**Background**

We build garden machines for a large tool manufacturer, which sells them under its own names and reopens our price every year. It wants a robotic lawn mower for family gardens of up to 1,000 m², whose owners have no time to mow. A buried wire that carries a signal marks the lawn's edge. The dock that charges the mower is already in production.

**Goals**

- Keep 1,000 m² mown without help, running 1 hour on a charge at a mean draw of no more than 48 W.
- Cut at least 160 mm wide. The owner can set the cutting height from 25 mm or less to 50 mm or more.
- Climb 30 % on damp grass.
- Sense an obstacle from any side at a push of no more than 35 N, and sense being lifted.
- Offer a stop control on top. Blades are at rest within 2 s.
- Give the owner a hand hold that takes 100 N upward.
- 30,000 a year, at €240 ex works without dock and adapter, with room for 2 % off each year.

**Constraints**

- The dock's bay takes 620 mm in length, 430 mm in width and 300 mm in height. Mass is at most 11.5 kg.
- The dock has two sprung pins, 48 mm apart and 101 mm above ground, which reach 30 mm into the nose. It charges a 28 V class battery with 1.5 A.
- IP45, with years of sun, rain, wet clippings and the garden hose. EN 50636-2-107 applies.
- We have moulding, pressing, bending, welding, turning, milling and electronics assembly in house. Regular suppliers do castings, forgings, extrusions, rubber, gears, springs, heat treatment, plating, motors and batteries.

---

**Climbing on damp grass**

The climb sizes the drive, so I start there. I budget 10.2 kg, or 100 N. A 30 % slope takes 29 N, and I allow a tenth of the weight for rolling in grass. That makes 39 N, or 19.5 N a wheel if two wheels drive. Two driven wheels also steer by their difference in speed, so no steering motor is needed.

They can sit at the front or the rear. I put the centre of mass about 100 mm from the driven axle and 110 mm up, with 296 mm between axle and roller contacts. On the climb, rear driven wheels then carry about 74 N and need a grip of 0.5. Driven wheels at the front would carry 53 N and need 0.7. I drive the rear, with two casters in front.

The wheels are 200 mm across, so each needs just under 2 N m. A 20 W brushless motor gives 0.03 N m at 6,000 rpm. Through a 169:1 planetary gearbox at 73 % that is 3.7 N m rated, and the gearbox bears 4.5. Speed is 35 rpm, or 0.37 m/s. Motor and gearbox are bought, alike on both sides.

The wheel doesn't hang on the gearbox. A flange carries two 6001 bearings 16 mm apart, and the tread's middle lies 22.5 mm outside the outer one. With the whole 100 N on one wheel and 50 N sideways at the ground, the shaft sees 100 × 22.5 + 50 × 100 = 7.3 N m. That is 43 MPa in its 12 mm seat and about 550 N on the outer bearing, which is rated above 2 kN. The flange is die-cast zinc, with both bearing seats and the seal's seat bored in one chucking so that they line up. The shaft is turned stainless steel, with milled flats that drive a wheel of glass-filled polypropylene. The tyre is a second shot of TPE.

**Cutting on 48 W**

The wheels take 0.4 A each and the electronics 0.1 A. With the motors running 85 % of the time, that leaves room for 1.2 A for cutting. A rigid bar would put the momentum of the whole rotor into a stone. Three blades that swing freely on a disc give way instead: each weighs 3.3 g and pulls at its screw with 21 N. They sweep 180 mm at 2,800 rpm.

A belt would allow a smaller, faster motor, but it adds pulleys, bearings and another opening to seal. The price aim settles it: a 60 mm motor drives the disc directly. It is rated at 0.15 N m and reaches 0.19 at its 3 A limit, while the mean need is 1.2 A × 0.064 = 0.08 N m.

The disc sits between wheels and casters. A caster sweeps 53 mm about its stem and the blade shield has a radius of 95.5 mm. The axes are 158 mm apart, so 9 mm stays free, and this sets the mower's length.

For the cutting height, a third gearmotor with its bridge would be convenient, but €240 rules it out for something set a few times a year. The owner turns a dial. A fine thread would hold itself, but 40 mm of travel at a lead of 4 mm takes ten turns. I use a lead of 60 mm: 240° gives 40 mm, and less than one turn of thread comes out of a mould that needn't unscrew. Such a thread runs back under the cutter's 11 N or so, with 11 × 60 / 2π = 0.1 N m, so a sprung ball holds the dial at five settings. It resists 8 N × tan 32° × 28 mm = 0.14 N m before friction; the bellows' push at the top setting must still be measured.

The motor's carrier slides in a guide on two rings of pads with 0.12 mm of play a side. Its barrel covers both rings at either end of travel, and the blade tips can tilt by about 0.5 mm. Guide and carrier are moulded in PA6-GF30, the screw in acetal.

**A shell that feels**

A front bumper with switches is cheap, but senses one side only. I float the whole ASA shell on four rubber posts. One magnet over a three-axis Hall sensor reads the shift from every side. I estimate 4.7 N/mm for the four together, so the full 6 mm takes 28 N.

At full speed the mower carries ½ × 10.2 × 0.37² = 0.7 J. The posts absorb under 0.1 J of it, and the rest goes into two stop ribs behind the nose. A hard bump is therefore a knock, and the stress in ribs and shell has to be worked out before release.

A low kerb can pass under the shell and hit a caster. If 0.7 J is taken up in 4.5 mm, the peak is about 310 N. The fork, in PA6-GF30, sees 11 MPa where its legs meet the crown. The 8 mm stem is the weak piece: 310 N × 58 mm = 18 N m, or 360 MPa, so it must be headed from hard-drawn stainless wire. When the nose is lifted, the stem drops 8 mm and its magnet reports it.

**Keeping the hose out**

Motors and control boards sit in one box: a tub below, a housing above and one silicone ring between them, closed by 14 screws. With some 0.24 m² of wall, a tub of 1 mm steel would weigh about 0.8 kg more than one of 4 mm plastic, over half of the mass I have left, and need welded motor seats. I mould the tub in PP-GF30 with 4 mm walls, seats and screw bosses included. The housing is ASA, for the sun. O-rings close the drives, lip seals the turning shafts and a bellows the sliding cutter, and a membrane vent evens out the pressure.

The battery has seven cells in series: 25.2 V nominal, 29.4 V full and 50 Wh. They stand upright in a row across the tub, in a pocket that opens downward, with the main board mostly behind it, over the drives. This uses the height the dock allows and keeps the mower short. A second row would double the run, but cost seven more cells.

The stop button is a lever with two magnets over two Hall switches. Either switch shorts the phases of all three motors without the processor, and so does a broken lead. The leads run inside the seal to keyed plugs on the boards. The cutter's have a loop for its 40 mm, and those to the panel and the USB socket let the housing lift 110 mm, so that a hand reaches their plugs.

At 30,000 a year nearly every plastic piece gets its own mould. Blades, washers, keeper and contacts are stamped; pins and stems are headed.

**Building and opening it**

The tub is the base. Bellows, guide, cutter and lift screw go in from above, then the drives from the sides and the casters from below. Charging contacts, nose boards and main board follow. The upper housing is built up apart, plugged in and screwed down. Handle, dial, disc and battery come next, then posts and wheels, and the shell snaps on last. The owner reaches the blades from below, and four screws free the battery's cover.

**Check against the brief**

- 1,000 m²: to be tested. It sweeps 0.37 × 0.18 × 3,600 × 0.85 = 204 m² an hour, with overlap. Coils on the nose boards are to read the buried wire, also untested.
- Run and draw: to be tested. I estimate (2.0 A × 0.85 + 0.1 A) × 25.2 V = 45 W, close under the limit, and 1.1 h with new cells; a tenth of lost capacity uses up the margin, so the cells must hold more than 2 Ah, unless the buyer counts the hour with new ones.
- Cut: met, 180 mm wide, 20 to 60 mm high. At the lowest setting the shield clears the ground by only 15 mm; trials on rough lawn must show whether it drags.
- 30 % climb: torque met; grip on damp grass to be tested.
- Obstacle push: 28 N estimated, to be tested. Lift sensing: missed at the rear. The casters report a raised nose, which is to be tested, but a lift by the handle raises the rear first, and nothing reports that. Before release the mower must get a sensor that stops the blades when the rear wheels lose their load, yet doesn't trip on a 30 % slope; how far the rear rises before it trips has to be tested, and it adds to the price. The drives are screwed fast to the tub, so what gives way there for a sensor to read has still to be worked out, and the model below doesn't have it. Tilt alone won't do: a sensor that allows for the slope lets the rear rise 296 × 0.287 = 85 mm on level ground first.
- Blades at rest in 2 s: I expect under one; to be tested. The stop button is on top, with its face 262 mm up.
- Hand hold: met. 100 N at the grip puts about 43 N on each of the handle's four rear screws, and little over 50 N on each of the housing's rear pair, against the several hundred newtons that such a screw holds in these plastics. The grip's 3 mm top alone, 150 mm wide, sees 100 × 38 / 225 = 17 MPa; ASA bears about 40.
- Size: met, 550 × 385 × 265 mm, and about 555 long with the shell pushed fully forward. Mass: met, 10.2 kg.
- Dock: position met. The contacts are 16 mm wide, centred 48 mm apart, flat from 94 to 109 mm above ground, and stand about 15 mm behind the nose's face. Pins that reach 30 mm must spring back 15; I need the buyer's word on that stroke. The 28 V class is met too.
- IP45 and EN 50636-2-107: to be tested, like years of sun. The standard asks for lift sensing, so the rear sensor must come first. The shield's skirt and teeth reach about 5 mm below the blades, in the middle of the rear too. Teeth that end level with the blades there would spare some drag in the mown grass, but give a probe its easiest way in.
- Volume: met for each mould. At a minute a shot, a mould with one cavity runs 500 hours a year for a piece used once, and 2,000 for one used four times, of some 4,000 in two shifts. Press and assembly hours aren't added up yet.
- Price: not costed, nor is the 2 % off each year; a priced parts list must show both. The hand-set height, direct cutter drive, like gearmotors and single row of cells serve it.

design.py (build123d, millimetres) builds the pieces and their assembly, and ends with product, the parts list, where each made piece names the folder of its shop programs. Its other words: bodies: what moves as one, the first standing still; joins: how the copies of a body hold; joints: a tree, each at 0 in the pose drawn; holds_by: the pair that keeps a setting, or hand, or load; lifted: off the floor for this move; stops: copies that meet at the end of a range; couples: gears, screws, belts and cables; followers: pushed along until they touch; rolls: how it runs on the floor; springs: their two ends; cables: drawn only; order: each copy with the way it comes from, and how far; show: about six seconds of the product at work; along: threaded on before the wire is fixed; bends: pressed aside as the other moves; yearly: how many are made in a year; spec: the ratings, loads, sizes and flows of such a product; turn: leaves its place by turning; drives: what moves each axis; tools: tool points with their payload; unit: two parts of one bought reducer or screw. Part 1 of 4:

FILE: design.py
"""Robotic lawn mower for 1,000 m2: rear-wheel drive, two casters, a floating shell and a three-blade disc.
x runs to the mower's right, y forward, z up; the origin lies on the ground under the rear axle."""
import functools
import math

from build123d import *


SIDES = (-1, 1)  # left, right
DRAFT, PIN_DRAFT = 1, 0.55  # degrees, on bosses and blocks, and on core pins
PILOT = {2.9: 2.3, 3.5: 2.8, 3.9: 3.1}  # cored holes for thread-forming screws
PIN_D, PIN_L, BUTTON_PIN_L, PIN_PLAY = 3, 10, 22, 0.2  # hinge pins, ISO 8745; their grooved halves are drawn plain
SEAL_T = 1  # bonded sealing washers

# Plans are the right half's corners (x, y, radius), from the rear to the nose.
# Wheels
AXLE_Z, TRACK = 100, 335
WHEEL_R, TREAD, LUG_H, LUGS, RIM_R = 100, 40, 4.5, 24, 91.5
LUG_TOP, LUG_FOOT, LUG_PHASE = 7.5, 12.5, 3
SPOKES, WHEEL_WALL = 5, 3.8
SPOKE_POCKET = [(13, 42, 6), (34, 66, 9), (0, 77, 66)]
CAP_R, CAP_TOP, CAP_SEAT_R, BARB_Z = 33, 25, 28, 15.1

# Tub
TUB_WALL, SOLE_Z, KNUCKLE_Z, FLOOR_Z, RIB_Z = 4, 60, 109, 92, 47
FALL = 4  # the joint of tub and housing falls toward the nose
LEDGE_Z, RIM_Z, SEAL_H, SEAL_SQUEEZE = 140.5, 144.6, 2.4, 0.6  # over the axle: top of the brackets, top of the wall, squeezed seal
RIM = [(0, -121, 300), (82, -106, 40), (103, -91, 16), (104.5, -55, 8), (127, -40, 16), (127, 310, 70), (92, 364, 50), (0, 374, 300)]
SOLE = [(0, -93, 200), (62, -78, 50), (89, -58, 30), (101, -45, 30), (124, -27, 12), (124, 309, 67), (90, 361, 47), (0, 371, 297)]
BELLY = [(70, 50), (84, FLOOR_Z), (400, FLOOR_Z), (400, 50)]  # the floor steps up over disc and casters
SCOOP_TOP, SCOOP_FOOT, SCOOP_HALF = (-114, 117), (-22, SOLE_Z), 44
SCOOP_RIBS, SKID_RIBS = (-26, 0, 26), (62, 76.5, 91)
SCOOP_RIB = [(-96, 109), (-102.3, 112), (-102, 104), (-32, 50), (-23, RIB_Z), (4, RIB_Z), (14, 61), (-21, 61)]
SKID_RIB = [(-34, 61), (-23, RIB_Z), (4, RIB_Z), (14, 61)]
LUG_PLACES = [(70.5, -114.7, 100), (130.5, -42.7, 150), (133.5, 50, 180), (133.5, 150, 180), (133.5, 265, 180), (115.6, 339.5, 213), (48.7, 375.2, 264)]  # x, y, the way to the wall
LUG_Z, LUG_PLATE = 150, 3
LUG_HOLE, LUG_SLOT, LUG_DATUM_Y = 4.5, 5.9, 150  # the middle pair locates the housing; slots take up shrinkage and heat at the others
FAIRING = [(38, -107, 1), (74, -123, 6), (81, -99, 1)]  # round a rear screw
SEAM_X, SEAM_STEP = 48.5, 0.3  # the rear wall's middle stands proud between two seams
POSTS = [(120, -74, 147), (146, 210, 127.5)]  # feet of the shell's posts
SEAT_X, SEAT_R, SEAT_BORE, SEAT_SCREW = 138, 30.5, 27.3, (28.5, 18.5)  # gearmotor seat
SEAT_RING_R, SEAT_LEAD_IN, SEAT_LEAD_ANGLE = 28.8, 1.2, 20  # the O-ring's step in it, and the cone that leads the ring in
POCKET_Y, POCKET_HALF, POCKET_Z = 43, (72.7, 13.3), 138.6  # battery pocket
COVER_SCREWS = [(s * 38, POCKET_Y + t * 22.5) for s in SIDES for t in SIDES]
MAIN_Z, MAIN_SCREWS = 149, [(-36, -100), (36, -100), (-52, 33), (52, 33)]
SOCKET_AT, SOCKET_HALF, ROOF_T = (0, 48), (9, 4.5), 2.8  # the battery's socket in the pocket's roof
NOSE_BOARD, SENSOR_SCREW, HALL_X = (53.5, 316, 126), 13, 20.5
STRIP_X, STRIP_SCREWS, SLEEVE_D, SLEEVE_RING = 24, (345, 357), 5, (8.8, 1.15)  # a brass sleeve through the floor, in an O-ring's seat
VENT_AT, VENT_D = (0, 290), 12
GUARD_X, GUARD_Z = 116, 30
HORN_X, HORN_ROOT_Y, HORN_TIP = 6, 373, (402, 72)  # two ribs stop the shell's nose low down
CROSS_RIB_Y = (100, 270)  # on the floor
SADDLE_X, SADDLE_Y = 96, (240, 125)  # cable saddles
SADDLES = [(s * SADDLE_X, y) for s in SIDES for y in SADDLE_Y]

# Upper housing
HOUSING_WALL, SKIRT_Z = 3.6, 141
DECK_Z, DECK_FALL = 194, 8
DECK = [(0, -97, 300), (70, -86, 36), (84, -76, 12), (86, -48, 12), (106, -33, 14), (112, 305, 62), (84, 351, 42), (0, 360, 290)]
CONSOLE = [(52.5, -68, 21), (52.5, -4, 3), (63, -1, 6), (63, 116, 12)]
WINDOW = [(57.9, -73, 26), (57.9, -11, 3), (69.3, -7, 9), (69.3, 124.2, 17)]  # in the shell, round the console
TURRET, TURRET_Z = [(56, 100, 8), (56, 241, 52)], 201
TRAY_Z, PLINTH_Z, TRAY_RIM = 238, 254.5, 3.6
HANDLE = [(0, -138, 230), (56, -128, 55), (85, -106, 14), (87, -38, 12)]
HANDLE_ARCH = [(0, 192), (30, 192), (47, 191), (63, 186), (73, 181), (80, 178.5), (86, 181), (95, 190)]
HANDLE_Z, HANDLE_SCREWS = 212, [(s * x, y) for x, y in ((18, -82), (54, -82), (68, -56)) for s in SIDES]  # screws
PANEL_Z, PANEL_SCREWS = 228.3, [(s * 31, y) for s in SIDES for y in (-32, 38)]
DISPLAY_Y, TAIL_AT, USB_AT = 64, (-31, 14), (50, 60)
TAIL_SLOT, TAIL_LAND = (1.5, 6.5), 5.5  # half the slot for the keypad's tail, and the adhesive behind it that keeps the rain out
SUMP, SUMP_Z, DRAIN = [(19, -64, 2), (19, -46, 2)], 235.5, (8, 2)  # under the button's magnets, and half the drain behind it
RECESS_X, RECESS_DEPTH, PIMPLE = 66, 0.8, (0, -109, 167)  # under the handle: a shallow field in the rear wall, and a pimple on the shoulder
BUMP_BOARD = (0, 325, 136.5)

# Stop button and lids
BUTTON = [(47.5, -63, 17), (47.5, -8, 6)]
BUTTON_TOP, BUTTON_CROWN, BUTTON_WALL = 262, 0.6, 2.2
BUTTON_HINGE, BUTTON_PUSH, BUTTON_ARM, BUTTON_TOE = (14, 243.5), 4.5, (41.5, 44.5), 27  # it hinges ahead of its face, under the keypad lid
TRAY_PEG, BUTTON_PEG, SKIRT_CLEAR = 8, 9, 3  # the springs' pegs end the stroke, with room for grit under the skirt
BUTTON_SPRINGS, BUTTON_MAGNETS = [(s * 28, -46) for s in SIDES], [(s * 12, -54) for s in SIDES]
LID_HINGE, LID_EAR_X = (97, 243.5), 44
RAIN = (5, LID_HINGE[0])  # the electrodes stand between the lid's knuckles
LID = [(61.5, -95, 9), (61.5, -6, 8)]  # from the hinge
TAB_HALF, TAB_H, TAB_Y = 26, 15.5, -91.4
HOOD_Y, HOOD_EAR_X, HOOD_LIFT, HOOD_OPEN = 298, 24, 4.5, 176  # open, it lies on the nose
HOOD = [(0, -170), (42, -170), (66, -160), (70, -115), (66, -62), (55, -22), (30, -8), (0, -6)]  # from the hinge
EAR_R, EAR_W, KNUCKLE_W, KNUCKLE_L, LID_OPEN = 3.6, 5.5, 21, 13, 171  # open, the lid lies on apron and hood
LID_CATCH, HOOD_CATCH = (-51, -72), (56, -153)  # pairs of magnets that keep them shut, from the hinges
MAGNET_D, CATCH_H, SIGNAL_H = 6, 3, 5  # N42 magnets: of the catches, and for the Hall sensors

# Shell
SHELL_WALL, HEM_Z = 3.8, 45
FENDER_R, FENDER_IN, FENDER_STRIP, FENDER_OUT, FENDER_END_Z, ARCH_R = 133, 104, 114.5, 186, 165, 116
FENDER_TIP = [(100, 159.5), (107.5, 159.5), (109, 163), (FENDER_STRIP - 1, FENDER_END_Z), (FENDER_STRIP - 1, 170), (100, 170)]  # the inner wall ends lower
FENDER_CORNER = [(130, FENDER_END_Z), (155, FENDER_END_Z), (182, 191), (188, 201), (230, 201)]
TAIL_FOOT = [(0, -146, 200), (66, -130, 75), (93, -108, 4), (105, -92, 4), (107, 60, 6)]
TAIL_CREASE = [(0, -137, 195), (66, -121, 75), (100, -92, 4), (103, -85, 4), (104, 58, 6)]
TAIL_TOP = [(0, -101, 220), (56, -90, 50), (82, -72, 4), (86, -65, 4), (88, 56, 6)]
TAIL_FOOT_Z, CREASE_Z, CREASE_FALL, TAIL_Z, TAIL_FALL = 198, 221, 7.4, 244, 6
TAIL_ARCH = [(0, 215.5), (28, 215), (53, 213.2), (77, 207), (93, TAIL_FOOT_Z)]
LABEL, LABEL_DEPTH = (120, 217.8, 235), 1.2  # width, foot and top of the label field
# The body's waterlines: points from the rear to the nose, height over the axle, fall, and how far the wall lies in and down.
HEM = [(0, -8), (100, -6), (166, 22), (180, 110), (182, 215), (172, 312), (135, 379), (70, 407), (0, 414)]
WAIST = [(0, 4), (96, 6), (156, 31), (168, 112), (169, 212), (158, 301), (123, 365), (65, 393), (0, 400)]
FLANK = [(0, 26), (88, 27), (140, 42), (152, 116), (153, 206), (142, 286), (112, 347), (59, 375), (0, 381)]
SHOULDER = [(0, 39), (76, 39), (116, 50), (124, 120), (123, 200), (113, 268), (88, 317), (46, 337), (0, 341)]
CROWN = [(0, 46), (48, 46), (76, 58), (81, 124), (79, 196), (73, 254), (60, 295), (32, 310), (0, 313)]
CROWN_Z, CROWN_FALL = 254, 10.4
BAND = [(HEM, HEM_Z - 3, 0, 0, 1, 0), (HEM, 96, 3, 2.2, 1, 0.4)]
STEP = [BAND[1], (HEM, 101, 3, 4.8, 1, 0.4)]
SIDE = [STEP[1], (WAIST, 186, 9, 0, 1, 0.2), (FLANK, 229, 10.4, 0, 0.8, 0.65), (SHOULDER, 247.5, CROWN_FALL, 0, 0.4, 1)]
TOP = [SIDE[-1], (CROWN, CROWN_Z, CROWN_FALL, 0, 0, 1)]
FLOAT, SWAY = 6, 1.7  # travel to the tub's horn or the console, and the degrees of swing to the tub's brackets
DIAL_WINDOW = (57, 45, 44)  # half width, half length and radius: a finger goes in at each side of the dial
BALL_D, POST_H, SOCKET_H, POST_INSERT = 14, 35, 13, (5, 8)
MOUTH = (STRIP_X, 101, 32, 22)  # where the dock's pins enter: x, z, width, height

# Cutter and height unit, drawn at the middle setting
CUTTER_Y, CUT_HEIGHT, HEIGHT_TRAVEL, SETTINGS = 185, 40, 40, 5
COLLAR_R, COLLAR_Z, GUIDE_Z, GUIDE_SCREW_R = 52, 118, 119.6, 61
LEAD, DIAL_Z, DIAL_R, SPINDLE_R, SPINDLE_BORE, DETENT_R = 60, 207, 36, 8, 16.25, 28
DIAL_TURN = HEIGHT_TRAVEL / LEAD * 360
SETTING_ANGLES = [DIAL_TURN * (k / (SETTINGS - 1) - 0.5) for k in range(SETTINGS)]
DETENT_FLOOR, DIAL_STOP, DIAL_STOP_T = 192.5, (23.5, 32.5), 3.4

# Casters
CASTER_X, CASTER_Y, TRAIL, ROLLER_R, ROLLER_W, CASTER_DROP = 88, 316, 20, 32, 28, 8
TOWER_Z, BUSH_R, STEM_R, STEM_SEAT = 120.5, 6, 4, 7.97
TOWER_RIB_Z, TOWER_RIB_T, TOWER_RIB_L = 110, 2.4, 45  # the towers' ribs end under the rubber caps, and run into the walls


def tan(degrees):
    return math.tan(math.radians(degrees))


def polar(r, degrees):
    return r * math.cos(math.radians(degrees)), r * math.sin(math.radians(degrees))


def fallen(z, y, fall=FALL):
    """The height at y of a plane that stands at z over the axle."""
    return z - y * tan(fall)


def tilted(z, fall):
    return Plane((0, 0, z), x_dir=(1, 0, 0), z_dir=(0, tan(fall), 1))


def both(half):
    """A right half and its mirror image, anticlockwise."""
    return [*half, *((-p[0], *p[1:]) for p in reversed(half) if p[0])]


def rounded(corners, inset=0):
    """A closed outline through corners (x, y, radius), anticlockwise, moved inward by inset."""
    arcs = []
    for before, (x, y, r), after in zip([corners[-1], *corners], corners, [*corners[1:], corners[0]]):
        at = Vector(x, y)
        u, v = (at - Vector(*before[:2])).normalized(), (Vector(*after[:2]) - at).normalized()
        turn = math.atan2(u.cross(v).Z, u.dot(v))
        way, left = math.copysign(1, turn), Vector(-u.Y - v.Y, u.X + v.X).normalized()
        at, r = at + left * (inset / math.cos(turn / 2)), max(r - way * inset, 0.4)
        reach = r * math.tan(abs(turn) / 2)
        arcs.append((at - u * reach, at + left * (way * r * (1 / math.cos(turn / 2) - 1)), at + v * reach))
    return Wire([e for a, b in zip(arcs, [*arcs[1:], arcs[0]]) for e in (Edge.make_three_point_arc(*a), Edge.make_line(a[2], b[0]))])


def ring(half, z, inset=0, fall=0):
    """A symmetric plan as a wire at height z, falling toward the nose."""
    return loop(both(half), z, inset, fall)


def loop(corners, z, inset=0, fall=0):
    return tilted(z, fall) * rounded([(x, y / math.cos(math.radians(fall)), r) for x, y, r in corners], inset)


def waterline(half, z, fall, inset):
    """A smooth closed curve through a symmetric list of points."""
    points = [Vector(x, y / math.cos(math.radians(fall))) for x, y in both(half)]
    ways = [(b - a).normalized() for a, b in zip([points[-1], *points], [*points[1:], points[0]])]
    points = [p + Vector(-w.Y, w.X) * inset for p, w in zip(points, ways)]
    start = (8 * (points[1] - points[-1]) - points[2] + points[-2]) / 12
    return tilted(z, fall) * Wire([Edge.make_spline(points, [start, start], periodic=True, parameters=list(range(len(points) + 1)), scale=False)])


def tiers(*wires):
    return Solid.make_loft(wires, ruled=True)


def skin(*runs):
    """One solid from several smooth lofts that meet in creases."""
    sides = [f for run in runs for f in Solid.make_loft(run, ruled=len(run) == 2).faces() if not f.is_planar]
    return Solid(Shell([Face(runs[0][0]), *sides, Face(runs[-1][-1])])).fix()


def oblong(x, y, r):
    return [(x, -y, r), (x, y, r)]


def block(half, root, tip, inset=0, draft=DRAFT):
    """A plan that has its size at the height tip and grows by its draft toward root."""
    return tiers(ring(half, root, inset - abs(tip - root) * tan(draft)), ring(half, tip, inset))


def turned(*points):
    """A solid of revolution about z, from points (radius, z)."""
    return Solid.revolve(Face(Wire.make_polygon([(r, 0, z) for r, z in points])), 360, Axis.Z)


def boss(r, root, tip, draft=DRAFT):
    """A drafted peg of radius r at its tip."""
    return turned((0, root), (r + abs(tip - root) * tan(draft), root), (r, tip), (0, tip))


def domed(r, root, tip, blend):
    """A peg whose tip has a rounded edge."""
    peg = boss(r, root, tip)
    return peg.fillet(blend, [peg.edges().filter_by(GeomType.CIRCLE).sort_by(Axis.Z)[-1]])


def bore(d, z0, z1):
    return boss(d / 2, z0, z1, 0)


def cored(d, mouth, end):
    """A moulded hole, of diameter d in its middle: its pin has half a degree of draft."""
    return boss(d / 2 - abs(end - mouth) / 2 * tan(PIN_DRAFT), mouth, end, PIN_DRAFT)


def rib(x0, x1, t, root, tip, draft=0.6):
    """A drafted wall along x, t thick at its tip."""
    grow = abs(tip - root) * tan(draft)
    return tiers(*(Wire.make_polygon([(x0 - g, -t / 2 - g, z), (x1 + g, -t / 2 - g, z), (x1 + g, t / 2 + g, z), (x0 - g, t / 2 + g, z)]) for z, g in ((root, grow), (tip, 0))))


def across(points, x0, x1):
    """A side view (y, z), drawn across the mower from x0 to x1."""
    return Solid.extrude(Face(Wire.make_polygon([(x0, y, z) for y, z in points])), (x1 - x0, 0, 0))


def along(points, y0, y1):
    """A rear view (x, z), drawn along the mower from y0 to y1."""
    return Solid.extrude(Face(Wire.make_polygon([(x, y0, z) for x, z in points])), (0, y1 - y0, 0))


def archway(half, foot, y0, y1):
    """All that lies under a symmetric curve (x, z), from y0 to y1."""
    curve = [(x, y0, z) for x, z in [*((-x, z) for x, z in reversed(half[1:])), *half]]
    legs = Wire.make_polygon([curve[-1], (half[-1][0] + 2, y0, foot), (-half[-1][0] - 2, y0, foot), curve[0]], close=False)
    return Solid.extrude(Face(Wire([Edge.make_spline([Vector(p) for p in curve]), *legs.edges()])), (0, y1 - y0, 0))


def pair(*shapes):
    return [s for shape in shapes for s in (shape, shape.mirror(Plane.YZ))]


def sideways(side, x=0, y=0, z=0):
    """A place whose z points out to that side."""
    return Pos(side * x, y, z) * Rot(0, 0, 90 - 90 * side) * Rot(0, 90, 0)


def ear(x, y, z, foot):
    """A hinge ear outside x, round over its pin."""
    def side(at, lean):
        arc = Edge.make_three_point_arc(*((at(z + v), y + u, z + v) for u, v in (polar(EAR_R, a) for a in (4, 90, 176))))
        spread = EAR_R + (z - foot) * tan(4)
        return Wire([arc, *Wire.make_polygon([arc @ 1, (at(foot), y - spread, foot), (at(foot), y + spread, foot), arc @ 0], close=False).edges()])
    return tiers(side(lambda h: x - (z - h) * tan(DRAFT), -1), side(lambda h: x + EAR_W + (z - h) * tan(DRAFT), 1))


def magnet_boss(length):
    return boss(MAGNET_D / 2 + 1.5, length, 0)


def magnet_seat(height, depth=0):
    """The pocket for a glued magnet, which stands on z = 0; its boss is cored to depth."""
    r = MAGNET_D / 2 + 0.06
    core = [(r - 0.6, height), (r - 0.6 - (depth - height) * tan(DRAFT), depth)] if depth else []
    return turned((0, -1), (r, -1), (r, height), *core, (0, depth or height))


def pin_holes(x0, x1, y, z, d):
    return [sideways(s, 0, y, z) * bore(d, x0, x1) for s in SIDES]


LUGS_ALL = [(s * x, y, 90 + s * (way - 90)) for x, y, way in LUG_PLACES for s in SIDES]
POSTS_ALL = [(s * x, y, z) for x, y, z in POSTS for s in SIDES]
GUIDE_SCREWS = [polar(GUIDE_SCREW_R, 45 + 90 * k) for k in range(4)]
SEAT_SCREWS = [(s * SEAT_SCREW[1], t * SEAT_SCREW[0]) for s in SIDES for t in SIDES]
CUTTER = Pos(0, CUTTER_Y)
HOOD_HINGE = (HOOD_Y, fallen(CROWN_Z, HOOD_Y, CROWN_FALL) + HOOD_LIFT)
HOOD_FOOT = -HOOD_LIFT * math.cos(math.radians(CROWN_FALL))
HOOD_PLACE, LID_PLACE = Pos(0, *HOOD_HINGE) * Rot(-CROWN_FALL, 0, 0), Pos(0, *LID_HINGE) * Rot(-FALL, 0, 0)
HOOD_MAGNET, LID_MAGNET = Pos(*HOOD_CATCH, HOOD_FOOT + 0.3), Pos(*LID_CATCH)
SHELL_MAGNET = Pos((HOOD_PLACE * HOOD_MAGNET).position) * Pos(0, -0.15, -0.85) * Rot(180, 0, 0)
TRAY_MAGNET = Pos((LID_PLACE * LID_MAGNET).position) * Pos(0, 0, -0.8) * Rot(180, 0, 0)


# ---------------------------------------------------------------- shell

def shell_body(wall):
    return skin(*([waterline(half, z - wall * down, fall, inset + wall * inward) for half, z, fall, inset, inward, down in run] for run in (BAND, STEP, SIDE, TOP)))


def shell_tail(wall):
    return tiers(ring(TAIL_FOOT, TAIL_FOOT_Z - 2, wall), ring(TAIL_CREASE, CREASE_Z - 0.45 * wall, wall, CREASE_FALL), ring(TAIL_TOP, TAIL_Z - wall, 0.25 * wall, TAIL_FALL))


def fender(wall):
    """The right fender: an arc about the axle, with a chamfered inner strip and a rounded outer edge."""
    def section(x, r, lean):
        place = lambda y, z: (x + lean * (AXLE_Z + r - z) * tan(DRAFT), y, z)
        arc = Edge.make_three_point_arc(*(place(y, AXLE_Z + z) for y, z in (polar(r, a) for a in (4, 90, 176))))
        return Wire([arc, *Wire.make_polygon([arc @ 1, place(-r - 5, HEM_Z - 4), place(r + 5, HEM_Z - 4), arc @ 0], close=False).edges()])
    r, edge = FENDER_R - wall, 4.6 - wall
    corner = [section(FENDER_OUT - 4.7 + u, r - edge + v, 1) for u, v in (polar(edge, a) for a in (90, 60, 30, 0))]
    return tiers(section(FENDER_IN + 1 + wall, r - 6 + 0.5 * wall, -1), section(FENDER_STRIP + 0.2 * wall, r, 0), *corner)


def tail_step(wall):
    """The small step between the tail and the right fender."""
    return Pos(98.3, -99) * block(oblong(4.4, 7.5, 1), TAIL_FOOT_Z - 1 - wall, 204.5 - wall, wall, 3)


@functools.cache
def shell_underside():
    """All that lies under the shell's edge: the hem, the wheel arches, the fenders' ends and the tail's arch."""
    low, reach = HEM_Z - 60, 260
    with BuildPart() as cut:
        with BuildSketch(Plane.YZ):
            with BuildLine():
                y, z = polar(ARCH_R, 150)
                arc = ThreePointArc((y, AXLE_Z + z), (0, AXLE_Z + ARCH_R), (ARCH_R - 0.5, AXLE_Z + math.sqrt(ARCH_R - 0.25)))
                Polyline(arc @ 1, (ARCH_R + 6, HEM_Z), (480, HEM_Z), (480, low), (-210, low), (-210, FENDER_END_Z), (-112, FENDER_END_Z), arc @ 0)
            make_face()
        extrude(amount=reach, both=True)
        with BuildSketch(Plane.XZ.offset(55)) as corner:
            Polygon(*FENDER_CORNER[:-1], (reach, FENDER_CORNER[-1][1]), (reach, 120), (FENDER_CORNER[0][0], 120), align=None)
            fillet([v for v in corner.vertices() if (v.X, v.Y) in FENDER_CORNER[1:3]], 18)
        add(pair(extrude(amount=155, mode=Mode.PRIVATE).solid()))
        add(pair(along(FENDER_TIP, -130, -101)), mode=Mode.SUBTRACT)
        add(along([(-FENDER_IN - 1.4, 150), (FENDER_IN + 1.4, 150), (FENDER_IN + 0.8, TAIL_FOOT_Z), (-FENDER_IN - 0.8, TAIL_FOOT_Z)], -210, -50))
        add(archway([*TAIL_ARCH, (97, TAIL_FOOT_Z - 3)], 170, -210, -95))
    return cut.part.solid()


def shell_windows():
    """The window round the console, and the one over the dial."""
    return [block(WINDOW, 262, 215, 0, 2), CUTTER * block(oblong(*DIAL_WINDOW), 240, 203, 0, 2)]


def shell_mouths():
    x, z, width, height = MOUTH
    return [Pos(s * x, 0, z) * Rot(-90, 0, 0) * block(oblong(width / 2, height / 2, 6), 470, 394, 0, 2) for s in SIDES]


def label_field():
    width, foot, top = LABEL
    return Pos(0, 0, (foot + top) / 2) * Rot(90, 0, 0) * block(oblong(width / 2, (top - foot) / 2, 0.6), 240, 112, 0, 0.6)


def make_shell():
    bump_x, bump_y = HALL_X, BUMP_BOARD[1]
    with BuildPart() as outside:
        add([shell_body(0), shell_tail(0), *pair(fender(0), tail_step(0))])
    with BuildPart() as room:
        add([shell_body(SHELL_WALL), shell_tail(SHELL_WALL), *pair(fender(SHELL_WALL), tail_step(2.4))])
        for x, y, z in POSTS_ALL:  # bosses for the sockets
            foot = z + POST_H + SOCKET_H
            add(Pos(x, y) * boss(3.2, foot + 30, foot), mode=Mode.SUBTRACT)
        add([Pos(bump_x, bump_y) * boss(6.6, 205, BUMP_MAGNET_Z, 0.6), Pos(SHELL_MAGNET.position) * boss(MAGNET_D / 2 + 1.6, 0, -CATCH_H - 2.4)], mode=Mode.SUBTRACT)
    with BuildPart() as label:
        add(label_field())
        add(shell_tail(LABEL_DEPTH), mode=Mode.SUBTRACT)
    with BuildPart() as shell:
        add(outside.part)
        add(pair(ear(HOOD_EAR_X, *HOOD_HINGE, HOOD_HINGE[1] - 7)))
        add(room.part, mode=Mode.SUBTRACT)
        add(shell_underside(), mode=Mode.SUBTRACT)
        add([label.part, *shell_windows(), *shell_mouths(), SHELL_MAGNET * Pos(0, 0, -1) * magnet_seat(CATCH_H + 1)], mode=Mode.SUBTRACT)
        add([Pos(x, y, z + POST_H + SOCKET_H) * cored(PILOT[2.9], -1, 11.5 if y < 0 else 15) for x, y, z in POSTS_ALL], mode=Mode.SUBTRACT)
        add(Pos(bump_x, bump_y, BUMP_MAGNET_Z) * turned((0, -1), (5.06, -1), (5.06, 5), (4.5, 5), (4.1, 36), (0, 36)), mode=Mode.SUBTRACT)
        add(pin_holes(HOOD_EAR_X - 1, HOOD_EAR_X + 8, *HOOD_HINGE, PIN_D - 0.05), mode=Mode.SUBTRACT)
    return shell.part


BUMP_MAGNET_Z = round(fallen(DECK_Z, BUMP_BOARD[1], DECK_FALL) + 3)


def knuckles(ear_x):
    """A lid's two hinge arms, inside the ears; the axis is x."""
    def side(x, lean):
        place = lambda y, z: (x + lean * z * tan(DRAFT), y, z)
        arc = Edge.make_three_point_arc(place(-EAR_R, 0), place(0, -EAR_R), place(EAR_R, 0))
        return Wire([arc, *Wire.make_polygon([arc @ 1, place(EAR_R - 0.1, 2), place(0, EAR_R), place(-KNUCKLE_L, EAR_R), place(-KNUCKLE_L - 0.2, 0), arc @ 0], close=False).edges()])
    return pair(tiers(side(ear_x - 0.4 - KNUCKLE_W, 1), side(ear_x - 0.4, -1)))


def knuckle_holes(ear_x):
    """The pins' seats, which taper on through the knuckles to core them."""
    r, inner = (PIN_D + PIN_PLAY) / 2, ear_x - KNUCKLE_W - 1
    return [sideways(s) * turned((0, inner), (r - 0.3, inner), (r, ear_x - 5), (r, 120), (0, 120)) for s in SIDES]


LIP_Y, LIP_HALF, LIP_TOP = -100, 18, 7.8  # the finger lip on the hood's right side
LIP_UNDER = [(71.5, HOOD_FOOT), (72.3, 4.6), (73.3, 5.6), (83, 5.7)]  # 10 of room over the shell


def make_hood():
    """The orange hood over the height dial."""
    foot = HOOD_FOOT
    middle = (HOOD[0][1] + HOOD[-1][1]) / 2
    level = lambda z, inset: waterline([(x * (1 - inset / 70), middle + (y - middle) * (1 - inset / 82)) for x, y in HOOD], z, 0, 0)
    dome = lambda w: skin([level(foot - bool(w), w), level(1.5 - 0.5 * w, 0.3 + w)],
                          [level(1.5 - 0.5 * w, 0.3 + w), level(4.6 - 0.9 * w, 6 + 0.4 * w), level(7.4 - w, 17), level(9.3 - w, 34), level(10.2 - w, 58)])
    with BuildPart() as hood:
        add(dome(0))
        add(knuckles(HOOD_EAR_X))
        add(along([(35, foot), *LIP_UNDER, (90, LIP_UNDER[-1][1]), (90, LIP_TOP), (35, LIP_TOP)], -170, -50) & Pos(0, LIP_Y) * block(oblong(LIP_UNDER[-1][0] - 0.5, LIP_HALF, 6), foot - 1, LIP_TOP + 1, 0, 2))
        with BuildPart(mode=Mode.SUBTRACT):
            add([dome(2.4), Pos(52, LIP_Y) * block(oblong(17.8, LIP_HALF - 2.3, 3), foot - 1, LIP_TOP - 2.4)])
            add(HOOD_MAGNET * magnet_boss(12), mode=Mode.SUBTRACT)
        add([HOOD_MAGNET * magnet_seat(CATCH_H, 6.8), *knuckle_holes(HOOD_EAR_X)], mode=Mode.SUBTRACT)
    return hood.part


TAB_FACE = Plane((0, TAB_Y, TAB_H), z_dir=(0, 1, -tan(3)))


def make_keypad_lid():
    """The lid over the keypad, with its finger tab; its origin is on the hinge."""
    crown = lambda wall: tiers(ring(LID, -bool(wall), wall), ring(LID, 1.6 - 0.4 * wall, 0.05 + wall), ring(LID, 3 - 0.6 * wall, 1.2 + 0.8 * wall), ring(LID, 5 - 0.9 * wall, 4.2 + 0.5 * wall), ring(LID, 7 - wall, 14))
    rear = TAB_Y
    tab = lambda wall, y0: tiers(*(Plane.XZ.offset(-y) * rounded([(TAB_HALF + 2 - wall, 1 - 2 * wall, 0.5), (TAB_HALF - 2 - wall, top - wall, 4 - wall), (2 + wall - TAB_HALF, top - wall, 4 - wall), (wall - TAB_HALF - 2, 1 - 2 * wall, 0.5)])
                                   for y, top in ((y0, TAB_H), (rear + 8 - 0.3 * wall, TAB_H - 0.5), (rear + 24 - wall, 6.5))))
    with BuildPart() as lid:
        add([crown(0), *knuckles(LID_EAR_X)])
        with BuildPart():
            add(tab(0, rear - 2))
            split(bisect_by=TAB_FACE)
        add([crown(2.2), tab(2, rear - 0.6)], mode=Mode.SUBTRACT)
        add(LID_MAGNET * magnet_boss(5))
        add([LID_MAGNET * magnet_seat(CATCH_H), *knuckle_holes(LID_EAR_X)], mode=Mode.SUBTRACT)
    return lid.part


def button_arm():
    """The right arm, from the button's skirt forward past the hinge to its toe.."""
    y, z = BUTTON_HINGE
    root = BUTTON[1][1] - 3
    side = [(root, TRAY_Z - 1), (BUTTON_TOE + 0.2, TRAY_Z - 1), (BUTTON_TOE, TRAY_Z + 3), (y + 2, z + 3.5), (0, z + 5), (root, PLINTH_Z - 0.5)]
    return tiers(*(Wire.make_polygon([(x + lean * (h - TRAY_Z) * tan(DRAFT), u, h) for u, h in side]) for x, lean in zip(BUTTON_ARM, (1, -1))))


def make_stop_button():
    """A lever. Drawn in place."""
    wall, ceiling = BUTTON_WALL, BUTTON_TOP - BUTTON_WALL
    cap = lambda w, *crown: tiers(ring(BUTTON, TRAY_Z - 1 - w, w - 0.3), ring(BUTTON, PLINTH_Z + 0.5 - 0.3 * w, w + 0.2), ring(BUTTON, BUTTON_TOP - 1 - 0.7 * w, 3.2 + 0.8 * w), ring(BUTTON, BUTTON_TOP - w, 4.6 + 0.3 * w), *crown)
    with BuildPart() as button:
        add([cap(0, ring(BUTTON, BUTTON_TOP + BUTTON_CROWN, 15)), *pair(button_arm())])
        add(cap(wall), mode=Mode.SUBTRACT)
        add(button_underside(), mode=Mode.SUBTRACT)
        with Locations(*BUTTON_SPRINGS):
            add(boss(1.9, ceiling + 1, ceiling - BUTTON_PEG))
        with Locations(*((x, y, BUTTON_MAGNET_Z) for x, y in BUTTON_MAGNETS)):
            add(magnet_boss(ceiling + 0.6 - BUTTON_MAGNET_Z))
            add(magnet_seat(SIGNAL_H, ceiling + 0.3 - BUTTON_MAGNET_Z), mode=Mode.SUBTRACT)
        add(pin_holes(40, 50, *BUTTON_HINGE, PIN_D + PIN_PLAY), mode=Mode.SUBTRACT)
    return button.part


BUTTON_MAGNET_Z = TRAY_Z + 4.5  # south poles down: 9 mT at the Hall switches, their 18 at little over half the stroke, and 37 at its end


def skirt_edge(y):
    """The height of the button's lower edge."""
    return TRAY_Z + SKIRT_CLEAR + (BUTTON_HINGE[0] - y) * tan(BUTTON_PUSH)


def button_underside():
    """At rest only the toes stand on the tray."""
    front, arms = BUTTON[1][1] + 1, BUTTON_HINGE[1] - 4
    return across([(-110, skirt_edge(-110)), (front, skirt_edge(front)), (6, arms), (BUTTON_TOE - 5, arms), (BUTTON_TOE - 3, TRAY_Z), (60, TRAY_Z), (60, 200), (-110, 200)], -80, 80)


# ---------------------------------------------------------------- upper housing

def housing_outside():
    return tiers(*(ring(RIM, z, inset, FALL) for z, inset in ((SKIRT_Z, -3.2), (148.6, -3), (150, -1.6), (150.3, 3.2), (156.5, 3.8), (158, 5.3), (158.5, 9))),
                 ring(DECK, DECK_Z - 3, 0, DECK_FALL), ring(DECK, DECK_Z, 4, DECK_FALL))


def band(z0, z1, outer, inner):
    """A wall that follows the rim; outer and inner are its insets at both heights."""
    with BuildPart() as wall:
        add(tiers(ring(RIM, z0, outer[0], FALL), ring(RIM, z1, outer[1], FALL)))
        add(tiers(ring(RIM, z0, inner[0], FALL), ring(RIM, z1, inner[1], FALL)), mode=Mode.SUBTRACT)
    return wall.part


def rear_field():
    """The shallow field in the rear wall, under the handle."""
    wall = lambda foot, top: tiers(ring(RIM, 158.8, foot, FALL), ring(DECK, DECK_Z - 1, top, DECK_FALL))
    with BuildPart() as field:
        add(wall(7, -2))
        add(wall(9 + RECESS_DEPTH, 0.5 + RECESS_DEPTH), mode=Mode.SUBTRACT)
        add(along([(-RECESS_X, 160), (RECESS_X, 160), (RECESS_X + 1.5, 215), (-RECESS_X - 1.5, 215)], -125, -80), mode=Mode.INTERSECT)
    return field.part


def lug_blend():
    """The skirt flares out to the cup of the right rear screw."""
    x, y, _ = LUG_PLACES[0]
    plan = [(x - 21, y + 3.5, 1), (x - 2, y - 8.3, 3), (x, y + 5, 1)]
    return tiers(*(loop(plan, z, inset, FALL) for z, inset in ((SKIRT_Z - 2, 0), (148.8, 0.2), (150.1, 1.5))))


def drain():
    """The way out for water and grit under the stop button."""
    return Pos(0, 0, SUMP_Z + DRAIN[1] - 0.2) * Rot(90, 0, 0) * block(oblong(*DRAIN, 0.5), 200, -SUMP[0][1] - 1)


def make_housing():
    w, under = HOUSING_WALL, TURRET_Z - HOUSING_WALL
    lid_y, lid_z = LID_HINGE
    detent = Pos(0, CUTTER_Y - DETENT_R)
    with BuildPart() as console:  # plinth for the stop button, tray for the keypad, apron for the rain electrodes
        add(tiers(ring(CONSOLE, 165, -2.3), ring(CONSOLE, PLINTH_Z - 1.2), ring(CONSOLE, PLINTH_Z, 1.2)))
        add(block([*CONSOLE[:-1], (CONSOLE[-1][0], 140, 6)], 260, TRAY_Z, TRAY_RIM), mode=Mode.SUBTRACT)
        add(across([(-12, 260), (-6, fallen(lid_z, -6 - lid_y)), (lid_y - 7, fallen(lid_z, -7)), (lid_y - 5, TRAY_Z), (140, TRAY_Z), (140, 260)], -70, 70), mode=Mode.SUBTRACT)
        add([block(SUMP, TRAY_Z + 1, SUMP_Z), drain()], mode=Mode.SUBTRACT)
        add(pair(ear(LID_EAR_X, *LID_HINGE, TRAY_Z - 1), ear(BUTTON_ARM[1] + 0.4, *BUTTON_HINGE, TRAY_Z - 1)))
    with BuildPart() as room:
        add(tiers(*(ring(RIM, z, inset, FALL) for z, inset in ((SKIRT_Z - 2, 6.7), (154.2, 7.1), (155.2, 11.4))), ring(DECK, DECK_Z - 5.2, 3.3, DECK_FALL), ring(DECK, DECK_Z - w, 5, DECK_FALL)))
        add([block(CONSOLE, 160, TRAY_Z - w, w - 0.4, 1.5), block(TURRET, 150, under, w, 1.5)])
        add([*(Pos(x, y) * boss(2.9, TRAY_Z, PANEL_Z + 1.6) for x, y in PANEL_SCREWS),
             *(Pos(x, y) * boss(4, HANDLE_Z, HANDLE_Z - 19.5) for x, y in HANDLE_SCREWS),
             *(Pos(BUMP_BOARD[0] + s * SENSOR_SCREW, BUMP_BOARD[1]) * boss(3.4, 150, BUMP_BOARD[2] + 1.6) for s in SIDES),
             detent * boss(5, TURRET_Z, DETENT_FLOOR - 2), block(SUMP, TRAY_Z, SUMP_Z - 3, -3)], mode=Mode.SUBTRACT)
    with BuildPart() as housing:
        add([housing_outside(), console.part, block(TURRET, 152, TURRET_Z, 0, 1.5)])
        add(rear_field(), mode=Mode.SUBTRACT)
        add([*(Pos(x, y, fallen(LUG_Z, y)) * domed(8, -12, LUG_PLATE, 2) for x, y, _ in LUGS_ALL), *pair(lug_blend()), Pos(*PIMPLE) * domed(1.7, -3, 0, 1.2)])
        split(bisect_by=tilted(SKIRT_Z, FALL))
        add([*(Pos(x, y) * boss(4, HANDLE_Z - 12, HANDLE_Z - 3) for x, y in HANDLE_SCREWS),
             *(Pos(x, y) * boss(1.9, TRAY_Z - 1, TRAY_Z + TRAY_PEG) for x, y in BUTTON_SPRINGS),
             CUTTER * boss(SPINDLE_R + 3.8, TURRET_Z - 1, DIAL_Z), detent * boss(5, TURRET_Z - 1, DIAL_Z - 1), TRAY_MAGNET * magnet_boss(TRAY_MAGNET.position.Z - TRAY_Z + 1),
             *(CUTTER * Rot(0, 0, 90 + s * DIAL_TURN / 2) * Pos(0, s * DIAL_STOP_T) * rib(*DIAL_STOP, DIAL_STOP_T, TURRET_Z - 1, DIAL_Z - 1.5) for s in SIDES)])
        add(room.part, mode=Mode.SUBTRACT)
        add(band(SKIRT_Z - 2, RIM_Z + SEAL_H, (-0.6, -0.45), (4.6, 4.45)), mode=Mode.SUBTRACT)  # the seal's channel
        for x, y, way in LUGS_ALL:  # cups over the tub's screw bosses
            hole = bore(LUG_HOLE, -1, 4) if y == LUG_DATUM_Y else block(oblong(LUG_HOLE / 2, LUG_SLOT / 2, LUG_HOLE / 2 - 0.1), 4, -1, 0, 0)
            with Locations((x, y, fallen(LUG_Z, y))):
                add([boss(5.2, -13, 0), hole, Rot(0, 0, way) * rib(3, 7.5, 4.8, -13, -8)], mode=Mode.SUBTRACT)
        add([*(Pos(x, y, PANEL_Z) * cored(PILOT[2.9], 0, 8.5) for x, y in PANEL_SCREWS),
             *(Pos(x, y, HANDLE_Z) * cored(PILOT[3.9], 0, -17) for x, y in HANDLE_SCREWS),
             *(Pos(BUMP_BOARD[0] + s * SENSOR_SCREW, *BUMP_BOARD[1:]) * cored(PILOT[3.5], 0, 10.1) for s in SIDES),
             *(Pos(s * RAIN[0], RAIN[1], TRAY_Z) * bore(3.2, -4, 1) for s in SIDES),
             Pos(0, DISPLAY_Y) * block(oblong(27, 12, 2), TRAY_Z + 1, TRAY_Z - 4), Pos(*TAIL_AT) * block(oblong(*TAIL_SLOT, 1), TRAY_Z + 1, TRAY_Z - 4),
             Pos(*USB_AT) * block(oblong(4.5, 8.5, 1), TRAY_Z + 1, TRAY_Z - 4, 0, 0),
             CUTTER * turned((0, under - 1), (11.3, under - 1), (9.65, under + 0.6), (9.6, under + 2.8), (SPINDLE_BORE / 2, under + 2.8), (SPINDLE_BORE / 2, DIAL_Z + 1), (0, DIAL_Z + 1)),  # O-ring seat and spindle bearing
             detent * boss(3.15, DIAL_Z, DETENT_FLOOR, 0.5), TRAY_MAGNET * magnet_seat(CATCH_H, TRAY_MAGNET.position.Z - TRAY_Z),
             *(CUTTER * Rot(0, 0, 90 + a) * rib(DIAL_R + 1.5, DIAL_R + 7, 1.2, TURRET_Z + 1, TURRET_Z - 0.5, 5) for a in SETTING_ANGLES),  # the five ticks
             *pin_holes(BUTTON_ARM[1], CONSOLE[2][0] + 3, *BUTTON_HINGE, PIN_D - 0.05), *pin_holes(LID_EAR_X - 1, LID_EAR_X + 7, *LID_HINGE, PIN_D - 0.05)], mode=Mode.SUBTRACT)
    return housing.part


def handle_notch():
    """The room for the console, between the handle's two arms."""
    return block([(57, -73, 8), (57, 0, 8)], HANDLE_Z + 40, 190, 0, 3)


def handle_underside():
    return archway(HANDLE_ARCH, 150, -170, -30)


def make_handle():
    """A hollow grip, open below; its arms reach forward beside the console, so that two rows of screws take the lift. Drawn in place."""
    grip = lambda w: tiers(ring(HANDLE, 175 - w, w - 1), ring(HANDLE, 195, w), ring(HANDLE, 204 - 0.4 * w, 2.5 + w), ring(HANDLE, 209.5 - 0.8 * w, 6 + 0.6 * w), ring(HANDLE, HANDLE_Z - w, 11))
    with BuildPart() as room:
        add(grip(3))
        add([Pos(x, -100) * Rot(0, 0, 90) * rib(-40, 20, 1.8, HANDLE_Z, HANDLE_Z - 8) for x in (-36, 0, 36)], mode=Mode.SUBTRACT)
    with BuildPart() as handle:
        add(grip(0))
        add([room.part, handle_underside(), handle_seat(), handle_notch()], mode=Mode.SUBTRACT)
        with Locations(*HANDLE_SCREWS):
            add(bore(4.3, HANDLE_Z - 4, HANDLE_Z + 1), mode=Mode.SUBTRACT)
    return handle.part


def handle_seat():
    """The housing's rear wall and deck, with 0.3 of play."""
    return tiers(ring(RIM, 158.5, 8.7, FALL), ring(DECK, DECK_Z - 2.8, -0.3, DECK_FALL), ring(DECK, DECK_Z + 0.3, 3.8, DECK_FALL))


SEAL_PIPS, SEAL_PIP_D = 28, 5.3


def make_seal():
    """A ring of 40 Shore silicone, 3 x 3. Its pips are wider than the housing's channel and hold it there; the tub's wall squeezes it by a fifth."""
    foot, top = RIM_Z - SEAL_SQUEEZE, RIM_Z + SEAL_H
    path = ring(RIM, foot, 2, FALL)
    with BuildPart() as seal:
        add([Pos(path @ ((k + 0.5) / SEAL_PIPS)) * bore(SEAL_PIP_D, -2, 5) for k in range(SEAL_PIPS)])
        add(band(foot, top, (-2, -2), (6, 6)), mode=Mode.INTERSECT)
        add(band(foot, top, (0.5, 0.5), (3.5, 3.5)))
    return seal.part


# ---------------------------------------------------------------- tub

def scoop(wall):
    """The recess in the tub's rear."""
    (y0, z0), (y1, z1) = SCOOP_TOP, SCOOP_FOOT
    run = Vector(0, y1 - y0, z1 - z0).normalized()
    section = rounded([(SCOOP_HALF + 22, -60, 1), (SCOOP_HALF, 0, 12), (-SCOOP_HALF, 0, 12), (-SCOOP_HALF - 22, -60, 1)], -wall)
    return Solid.extrude(Face(Plane(Vector(0, y0, z0) - run * 40, x_dir=(1, 0, 0), z_dir=-run) * section), run * 190)


def belly(wall):
    return Solid.extrude(Face(Plane.YZ.offset(-150) * rounded([(y, z, 6) for y, z in reversed(BELLY)], -wall)), (300, 0, 0))


def bracket(plan, low, high, ribs=()):
    """A hollow bracket on the right wall; its lower edge rises from the point low to the point high."""
    run = Vector(high) - Vector(low)
    with BuildPart() as shape:
        add(tiers(loop(plan, LEDGE_Z - 40, 0.9, FALL), loop(plan, LEDGE_Z, 0, FALL)))
        with BuildPart(mode=Mode.SUBTRACT):
            add(tiers(loop(plan, LEDGE_Z - 41, 2.4, FALL), loop(plan, LEDGE_Z - 3, 2.9, FALL)))
            for place, length in ribs:
                add(place * rib(0, length, 1.5, 150, 100, 0.5), mode=Mode.SUBTRACT)
        split(bisect_by=Plane(low, z_dir=run.cross(Vector(-run.Y, run.X, 0))))
    return shape.part


def seat_bore():
    """The gearmotor's bore with the O-ring's step and lead-in, along z."""
    mouth = SEAT_RING_R + (SEAT_LEAD_IN + 1) * tan(SEAT_LEAD_ANGLE)
    return turned((0, 108), (SEAT_BORE - 0.3, 108), (SEAT_BORE, SEAT_X - 3), (SEAT_RING_R - 0.03, SEAT_X - 3), (SEAT_RING_R, SEAT_X - SEAT_LEAD_IN), (mouth, SEAT_X + 1), (0, SEAT_X + 1))


def fin(profile, x, root, tip):
    with BuildPart() as shape:
        add(across(profile, x - 3, x + 3))
        top = max(z for _, z in profile) + 1
        add(along([(x - tip / 2, RIB_Z), (x + tip / 2, RIB_Z), (x + root / 2, top), (x - root / 2, top)], -130, 30), mode=Mode.INTERSECT)
    return shape.part


def gusset(ledge, depth):
    """Ties a screw boss at the origin to the wall, which lies along +x."""
    section = lambda z, x, t: Wire.make_polygon([(x, -t / 2, z), (9.5, -t / 2, z), (9.5, t / 2, z), (x, t / 2, z)])
    return tiers(section(ledge + 0.7, 0, 3.1), section(ledge - 8.5, 0.2, 2.9), section(ledge - depth, 7.5, 2.7))


def guard():
    """The right side wall: it reaches 15 under the shell's hem, and keeps a hand or foot from the disc.."""
    section = lambda z, y0, y1, t: Wire.make_polygon([(GUARD_X - t, y0, z), (GUARD_X + t, y0, z), (GUARD_X + t, y1, z), (GUARD_X - t, y1, z)])
    return tiers(*(section(z, y0, y1, 1.3 + (z - GUARD_Z) * tan(0.6)) for z, y0, y1 in ((GUARD_Z, 130, 232), (GUARD_Z + 13, 76, 245), (FLOOR_Z + 1, 70, 262))))


def horn():
    """The right rib under the nose, which the shell meets in a bump.."""
    y, z = HORN_TIP
    side = [(y - 0.3, z - 10), (y, z), *((u, fallen(LEDGE_Z, u)) for u in (HORN_ROOT_Y, 335)), (335, FLOOR_Z + 1), (y - 10, z - 12)]
    return tiers(*(Wire.make_polygon([(HORN_X + s * (1.6 + (h - z) * tan(0.6)), u, h) for u, h in side]) for s in SIDES))


def tower():
    """The right caster's tower: thick-walled under its cap, and ribbed to both walls, the cross rib and the nose board's boss.."""
    inward, back = NOSE_BOARD[0] + SENSOR_SCREW - CASTER_X, CROSS_RIB_Y[1] - CASTER_Y
    with BuildPart() as shape:
        with Locations((CASTER_X, CASTER_Y)):
            add([boss(BUSH_R + 2.6, FLOOR_Z, TOWER_Z), boss(BUSH_R + TUB_WALL, FLOOR_Z, TOWER_RIB_Z),
                 *(Rot(0, 0, way) * rib(start, TOWER_RIB_L, TOWER_RIB_T, FLOOR_Z, TOWER_RIB_Z) for way, start in ((0, inward), (90, back)))])
    return shape.part


def rear_panel():
    """The rear wall between its two seams."""
    wall = tiers(ring(RIM, KNUCKLE_Z, 1.2 - SEAM_STEP), ring(RIM, LEDGE_Z, -SEAM_STEP, FALL))
    return wall & along([(0.6 - SEAM_X, 100), (SEAM_X - 0.6, 100), (SEAM_X + 0.6, 160), (-SEAM_X - 0.6, 160)], -130, -100)


def pack_plan(x, y):
    """The front corners of pack and pocket are round, so the pack goes in one way only."""
    return [(x, -y, 3), (x, y, 11)]

def make_tub():
    w, floor = TUB_WALL, FLOOR_Z + TUB_WALL
    pocket, roof = Pos(0, POCKET_Y), POCKET_Z + ROOF_T
    casters = [Pos(s * CASTER_X, CASTER_Y) for s in SIDES]
    nose_screws = [(s * NOSE_BOARD[0] + t * SENSOR_SCREW, NOSE_BOARD[1]) for s in SIDES for t in SIDES]
    rear_y, front_y = (y for _, y, _ in POSTS)
    with BuildPart() as room:
        add(tiers(ring(SOLE, SOLE_Z + w, w + 1.5), ring(SOLE, SOLE_Z + w + 1.5, w - 0.1), ring(RIM, KNUCKLE_Z + 0.8, w + 1.2), ring(RIM, LEDGE_Z + 0.5, w, FALL), ring(RIM, RIM_Z + 2, w - 0.7, FALL)))
        add([scoop(w), belly(w)], mode=Mode.SUBTRACT)
        add([pocket * block(pack_plan(*POCKET_HALF), SOLE_Z, roof, -2.6, 0.6), CUTTER * boss(COLLAR_R + 2.8, FLOOR_Z, COLLAR_Z),
             *(CUTTER * Pos(x, y) * boss(3.9, FLOOR_Z, GUIDE_Z) for x, y in GUIDE_SCREWS),
             *(Pos(x, y) * shape for x, y in COVER_SCREWS for shape in (boss(4, SOLE_Z, SOLE_Z + 16), Rot(0, 0, 90) * rib(-7.5, 7.5, 2.2, SOLE_Z, SOLE_Z + 10))),
             *(Pos(x, y) * boss(3.5, 100, MAIN_Z, 0.6) for x, y in MAIN_SCREWS if y < 0),
             *(Pos(s * 130, y) * rib(-16, 16, 2, FLOOR_Z, fallen(LEDGE_Z, y) - 4) for s in SIDES for y in (*CROSS_RIB_Y, 150, 220)),
             *(Pos(x, -10) * Rot(0, 0, 90) * rib(-70, 39, 2.2, SOLE_Z, SOLE_Z + 14) for x in (-100, -58, 0, 58, 100)),
             *(Pos(0, y) * rib(-130, 130, 2.2, FLOOR_Z, floor + 8) for y in CROSS_RIB_Y),
             *pair(tower()),
             *(Pos(x + s * 6, y) * rib(-2, 2, 2, FLOOR_Z, floor + 14) for x, y in SADDLES for s in SIDES),
             *(CUTTER * Rot(0, 0, a) * rib(COLLAR_R + 1, 135 if a % 180 == 0 else 85 / abs(math.sin(math.radians(a))), 2.2, FLOOR_Z, floor + 7) for a in range(0, 360, 60))], mode=Mode.SUBTRACT)
    with BuildPart() as tub:
        add(tiers(ring(SOLE, SOLE_Z, 2.5), ring(SOLE, SOLE_Z + 2.5), ring(RIM, KNUCKLE_Z, 1.2), ring(RIM, LEDGE_Z, 0, FALL), ring(RIM, RIM_Z, 0.45, FALL)))
        add(rear_panel())
        add([scoop(0), belly(0)], mode=Mode.SUBTRACT)
        add([*(fin(SCOOP_RIB, x, 4, 2.6) for x in SCOOP_RIBS), *(fin(SKID_RIB, s * x, 3.4, 2.2) for x in SKID_RIBS for s in SIDES)])
        add(pair(bracket(FAIRING, (52, -111, 131.5), (54, -120, 135.5)),
                 bracket([(93, -89, 1), (134, -88, 13), (131, -58, 11), (100, -52, 1)], (100, -85, 123), (130, -80, 135.5), [(Pos(98, rear_y + s * 7.5), 32) for s in SIDES]),
                 bracket([(122, front_y - 24, 1), (160, front_y - 11, 11), (160, front_y + 11, 11), (122, front_y + 24, 1)], (127, front_y, 100), (160, front_y, 117))))
        for side in SIDES:  # gearmotor seats
            with Locations(sideways(side, z=AXLE_Z)):
                add([boss(SEAT_R, 108, SEAT_X), *(Pos(u, v) * boss(4.3, 108, SEAT_X) for u, v in SEAT_SCREWS),
                     *(Rot(0, 0, math.degrees(math.atan2(v, u))) * rib(SEAT_BORE, math.hypot(u, v), 6, 108, SEAT_X, DRAFT) for u, v in SEAT_SCREWS)])
        for x, y, way in LUGS_ALL:  # screw bosses, tied to the wall
            ledge = fallen(LEDGE_Z, y)
            with Locations(Pos(x, y) * Rot(0, 0, way)):
                add([turned((0, ledge - 9), (3.9, ledge - 9), (4.2, ledge), (4, fallen(LUG_Z, y)), (0, fallen(LUG_Z, y))), gusset(ledge, 12 if (abs(x), y) == LUG_PLACES[0][:2] else 19)])  # the rear pair has its fairings too
        add([Pos(x, y) * boss(10, z - 2.5, z) for x, y, z in POSTS_ALL])
        add(pair(guard(), horn()))
        add(room.part, mode=Mode.SUBTRACT)
        add([*(Pos(x, y) * boss(3.5, roof - 1, MAIN_Z, 0.6) for x, y in MAIN_SCREWS if y > 0), *(Pos(x, y) * boss(3.3, floor - 1, NOSE_BOARD[2], 0.6) for x, y in nose_screws)])
        add([pocket * block(pack_plan(*POCKET_HALF), SOLE_Z - 1, POCKET_Z, 0, 0.6), CUTTER * boss(COLLAR_R - 0.3, FLOOR_Z - 1, COLLAR_Z + 1),
             *(sideways(s, z=AXLE_Z) * seat_bore() for s in SIDES),
             *(sideways(s, z=AXLE_Z) * Pos(u, v) * cored(PILOT[3.9], SEAT_X + 1, SEAT_X - 13) for s in SIDES for u, v in SEAT_SCREWS),
             *(Pos(x, y, fallen(LUG_Z, y)) * cored(PILOT[3.9], 1, -16) for x, y, _ in LUGS_ALL),
             *(Pos(x, y, z) * turned((0, -12), (6.1, -12), (6, -3), (2.2, -3), (2.2, 1), (0, 1)) for x, y, z in POSTS_ALL),
             *(CUTTER * Pos(x, y) * cored(PILOT[3.9], GUIDE_Z + 1, floor + 2) for x, y in GUIDE_SCREWS),
             *(Pos(x, y) * cored(PILOT[3.9], SOLE_Z - 1, SOLE_Z + 13.5) for x, y in COVER_SCREWS),
             *(Pos(x, y) * cored(PILOT[3.5], MAIN_Z + 1, POCKET_Z + 1.2 if y > 0 else 120) for x, y in MAIN_SCREWS),
             *(Pos(x, y) * cored(PILOT[3.5], NOSE_BOARD[2] + 1, floor + 5) for x, y in nose_screws),
             *(place * boss(BUSH_R, FLOOR_Z - 1, TOWER_Z + 1, PIN_DRAFT) for place in casters),
             *(Pos(s * STRIP_X, y) * hole for s in SIDES for y in STRIP_SCREWS for hole in (bore(SLEEVE_D + 0.1, FLOOR_Z, floor + 1), bore(SLEEVE_RING[0], FLOOR_Z - 1, FLOOR_Z + SLEEVE_RING[1]))),
             Pos(*SOCKET_AT) * block(oblong(*SOCKET_HALF, 1), POCKET_Z - 1, roof + 1, -0.05, 0), Pos(*VENT_AT) * bore(VENT_D, FLOOR_Z - 1, floor + 1)], mode=Mode.SUBTRACT)
    return tub.part


# ---------------------------------------------------------------- wheels: z points outward from the middle of the tread

HUB_Z, FLATS, SHAFT_R, HUB_PLAY = (-7.5, 7.5), 10, 7.5, 0.1  # the wheel's seat on its shaft
DRIVE_WASHER, DRIVE_HOLE = (24, 2), (FLATS + HUB_PLAY, 2 * SHAFT_R + 0.2, 2)


def double_d(r, flats, root, tip, draft=PIN_DRAFT):
    """A round with two flats, of these sizes at its tip."""
    with BuildPart() as shape:
        add(boss(r, root, tip, draft))
        add(Rot(0, 0, 90) * rib(-2 * r, 2 * r, flats, root, tip, draft), mode=Mode.INTERSECT)
    return shape.part


def sector(points, angle):
    """A part of a solid of revolution, about +y."""
    return Rot(0, 0, 90 - angle / 2) * Solid.revolve(Face(Wire.make_polygon([(r, 0, z) for r, z in points])), angle, Axis.Z)


def barb_windows():
    """Openings under the hub cap's barbs, which the mould forms them through."""
    r = CAP_SEAT_R
    return [Rot(0, 0, 360 / SPOKES * k) * sector([(r - 0.4, 2), (r + 2.2, 2), (r + 1.7, BARB_Z), (r - 0.2, BARB_Z)], 22) for k in range(SPOKES)]


def make_wheel():
    half, w = TREAD / 2 - 0.5, WHEEL_WALL
    face = [(RIM_R - 0.3, half), (RIM_R - 6, half), (CAP_R + 5, half - 2), (CAP_R + 1.5, 11), (CAP_SEAT_R, 11)]
    collar = [(CAP_SEAT_R - 0.15, 18), (CAP_SEAT_R - 2.3, 18), (CAP_SEAT_R - 2.6, HUB_Z[1])]
    barb = [(CAP_SEAT_R - 1, BARB_Z), (CAP_SEAT_R + 0.45, BARB_Z), (CAP_SEAT_R + 0.45, BARB_Z + 0.5), (CAP_SEAT_R - 0.4, 17.6), (CAP_SEAT_R - 1, 17.6)]  # the cap snaps over five of these
    inside = [(RIM_R - w + 0.2, -half), (RIM_R - w - 0.5, half - w), (RIM_R - 6, half - w), (CAP_R + 7, half - 2 - w), (CAP_R + 3.3, 11 - w), (CAP_SEAT_R + 0.2, 11 - w), (CAP_SEAT_R, HUB_Z[1] - w), (11.1, HUB_Z[1] - w), (10.8, HUB_Z[0])]
    spokes = [Rot(0, 0, 360 / SPOKES * k) for k in range(SPOKES)]
    with BuildPart() as wheel:
        add(turned((0, HUB_Z[0]), *reversed(inside), (RIM_R - 0.3, -half), (RIM_R, 0), *face, *collar, (0, HUB_Z[1])))
        add([turn * tiers(ring(SPOKE_POCKET, -half + 1, 4 - w), ring(SPOKE_POCKET, half - 2.6, 0.6 - w)) for turn in spokes])
        add([turn * Rot(0, 0, -90) * rib(9, 27, 2, HUB_Z[1] - 1, -4) for turn in spokes])
        add([turn * tiers(ring(SPOKE_POCKET, -half + 1 + w, 3.8), ring(SPOKE_POCKET, half + 1, 0.3)) for turn in spokes], mode=Mode.SUBTRACT)
        add([turn * sector(barb, 20) for turn in spokes])
        add(barb_windows(), mode=Mode.SUBTRACT)
        add(double_d(SHAFT_R + HUB_PLAY / 2, FLATS + HUB_PLAY, HUB_Z[0] - 1, HUB_Z[1] + 1, 0), mode=Mode.SUBTRACT)
    return wheel.part


def make_drive_washer():
    """It stands on the shoulders of the shaft's flats, and gives the hub a whole face to be clamped on."""
    with BuildPart() as washer:
        with BuildSketch():
            Circle(DRIVE_WASHER[0] / 2)
            RectangleRounded(*DRIVE_HOLE, mode=Mode.SUBTRACT)
        extrude(amount=DRIVE_WASHER[1])
    return washer.part


def make_tyre():
    half, root = TREAD / 2, WHEEL_R - LUG_H
    def lug(side):
        section = lambda z, less: Wire.make_polygon([(root - 1.5, -LUG_FOOT / 2 - 0.7 + less, z), (WHEEL_R - less, -LUG_TOP / 2 + less, z), (WHEEL_R - less, LUG_TOP / 2 - less, z), (root - 1.5, LUG_FOOT / 2 + 0.7 - less, z)])
        end = Wire.make_polygon([(root - 1.5, -LUG_FOOT / 2 - 0.3, side * half), (root + 1, -LUG_FOOT / 2 + 1, side * half), (root + 1, LUG_FOOT / 2 - 1, side * half), (root - 1.5, LUG_FOOT / 2 + 0.3, side * half)])
        return tiers(section(0, 0), section(side * (half - 1.5), 0.3), end)
    with BuildPart() as tyre:
        add(turned((RIM_R, 0), (RIM_R - 0.3, -half + 0.5), (RIM_R - 0.3, -half), (root - 0.35, -half), (root, 0), (root - 0.35, half), (RIM_R - 0.3, half), (RIM_R - 0.3, half - 0.5)))
        add([Rot(0, 0, 360 / LUGS * (k + (side > 0) / 2)) * lug(side) for k in range(LUGS) for side in SIDES])
    return tyre.part


def cap_notch():
    """Takes a screwdriver, to lever the cap off."""
    return Pos(0, CAP_SEAT_R + 1.5) * block(oblong(4, 3, 0.5), 10, 13, 0, 3)
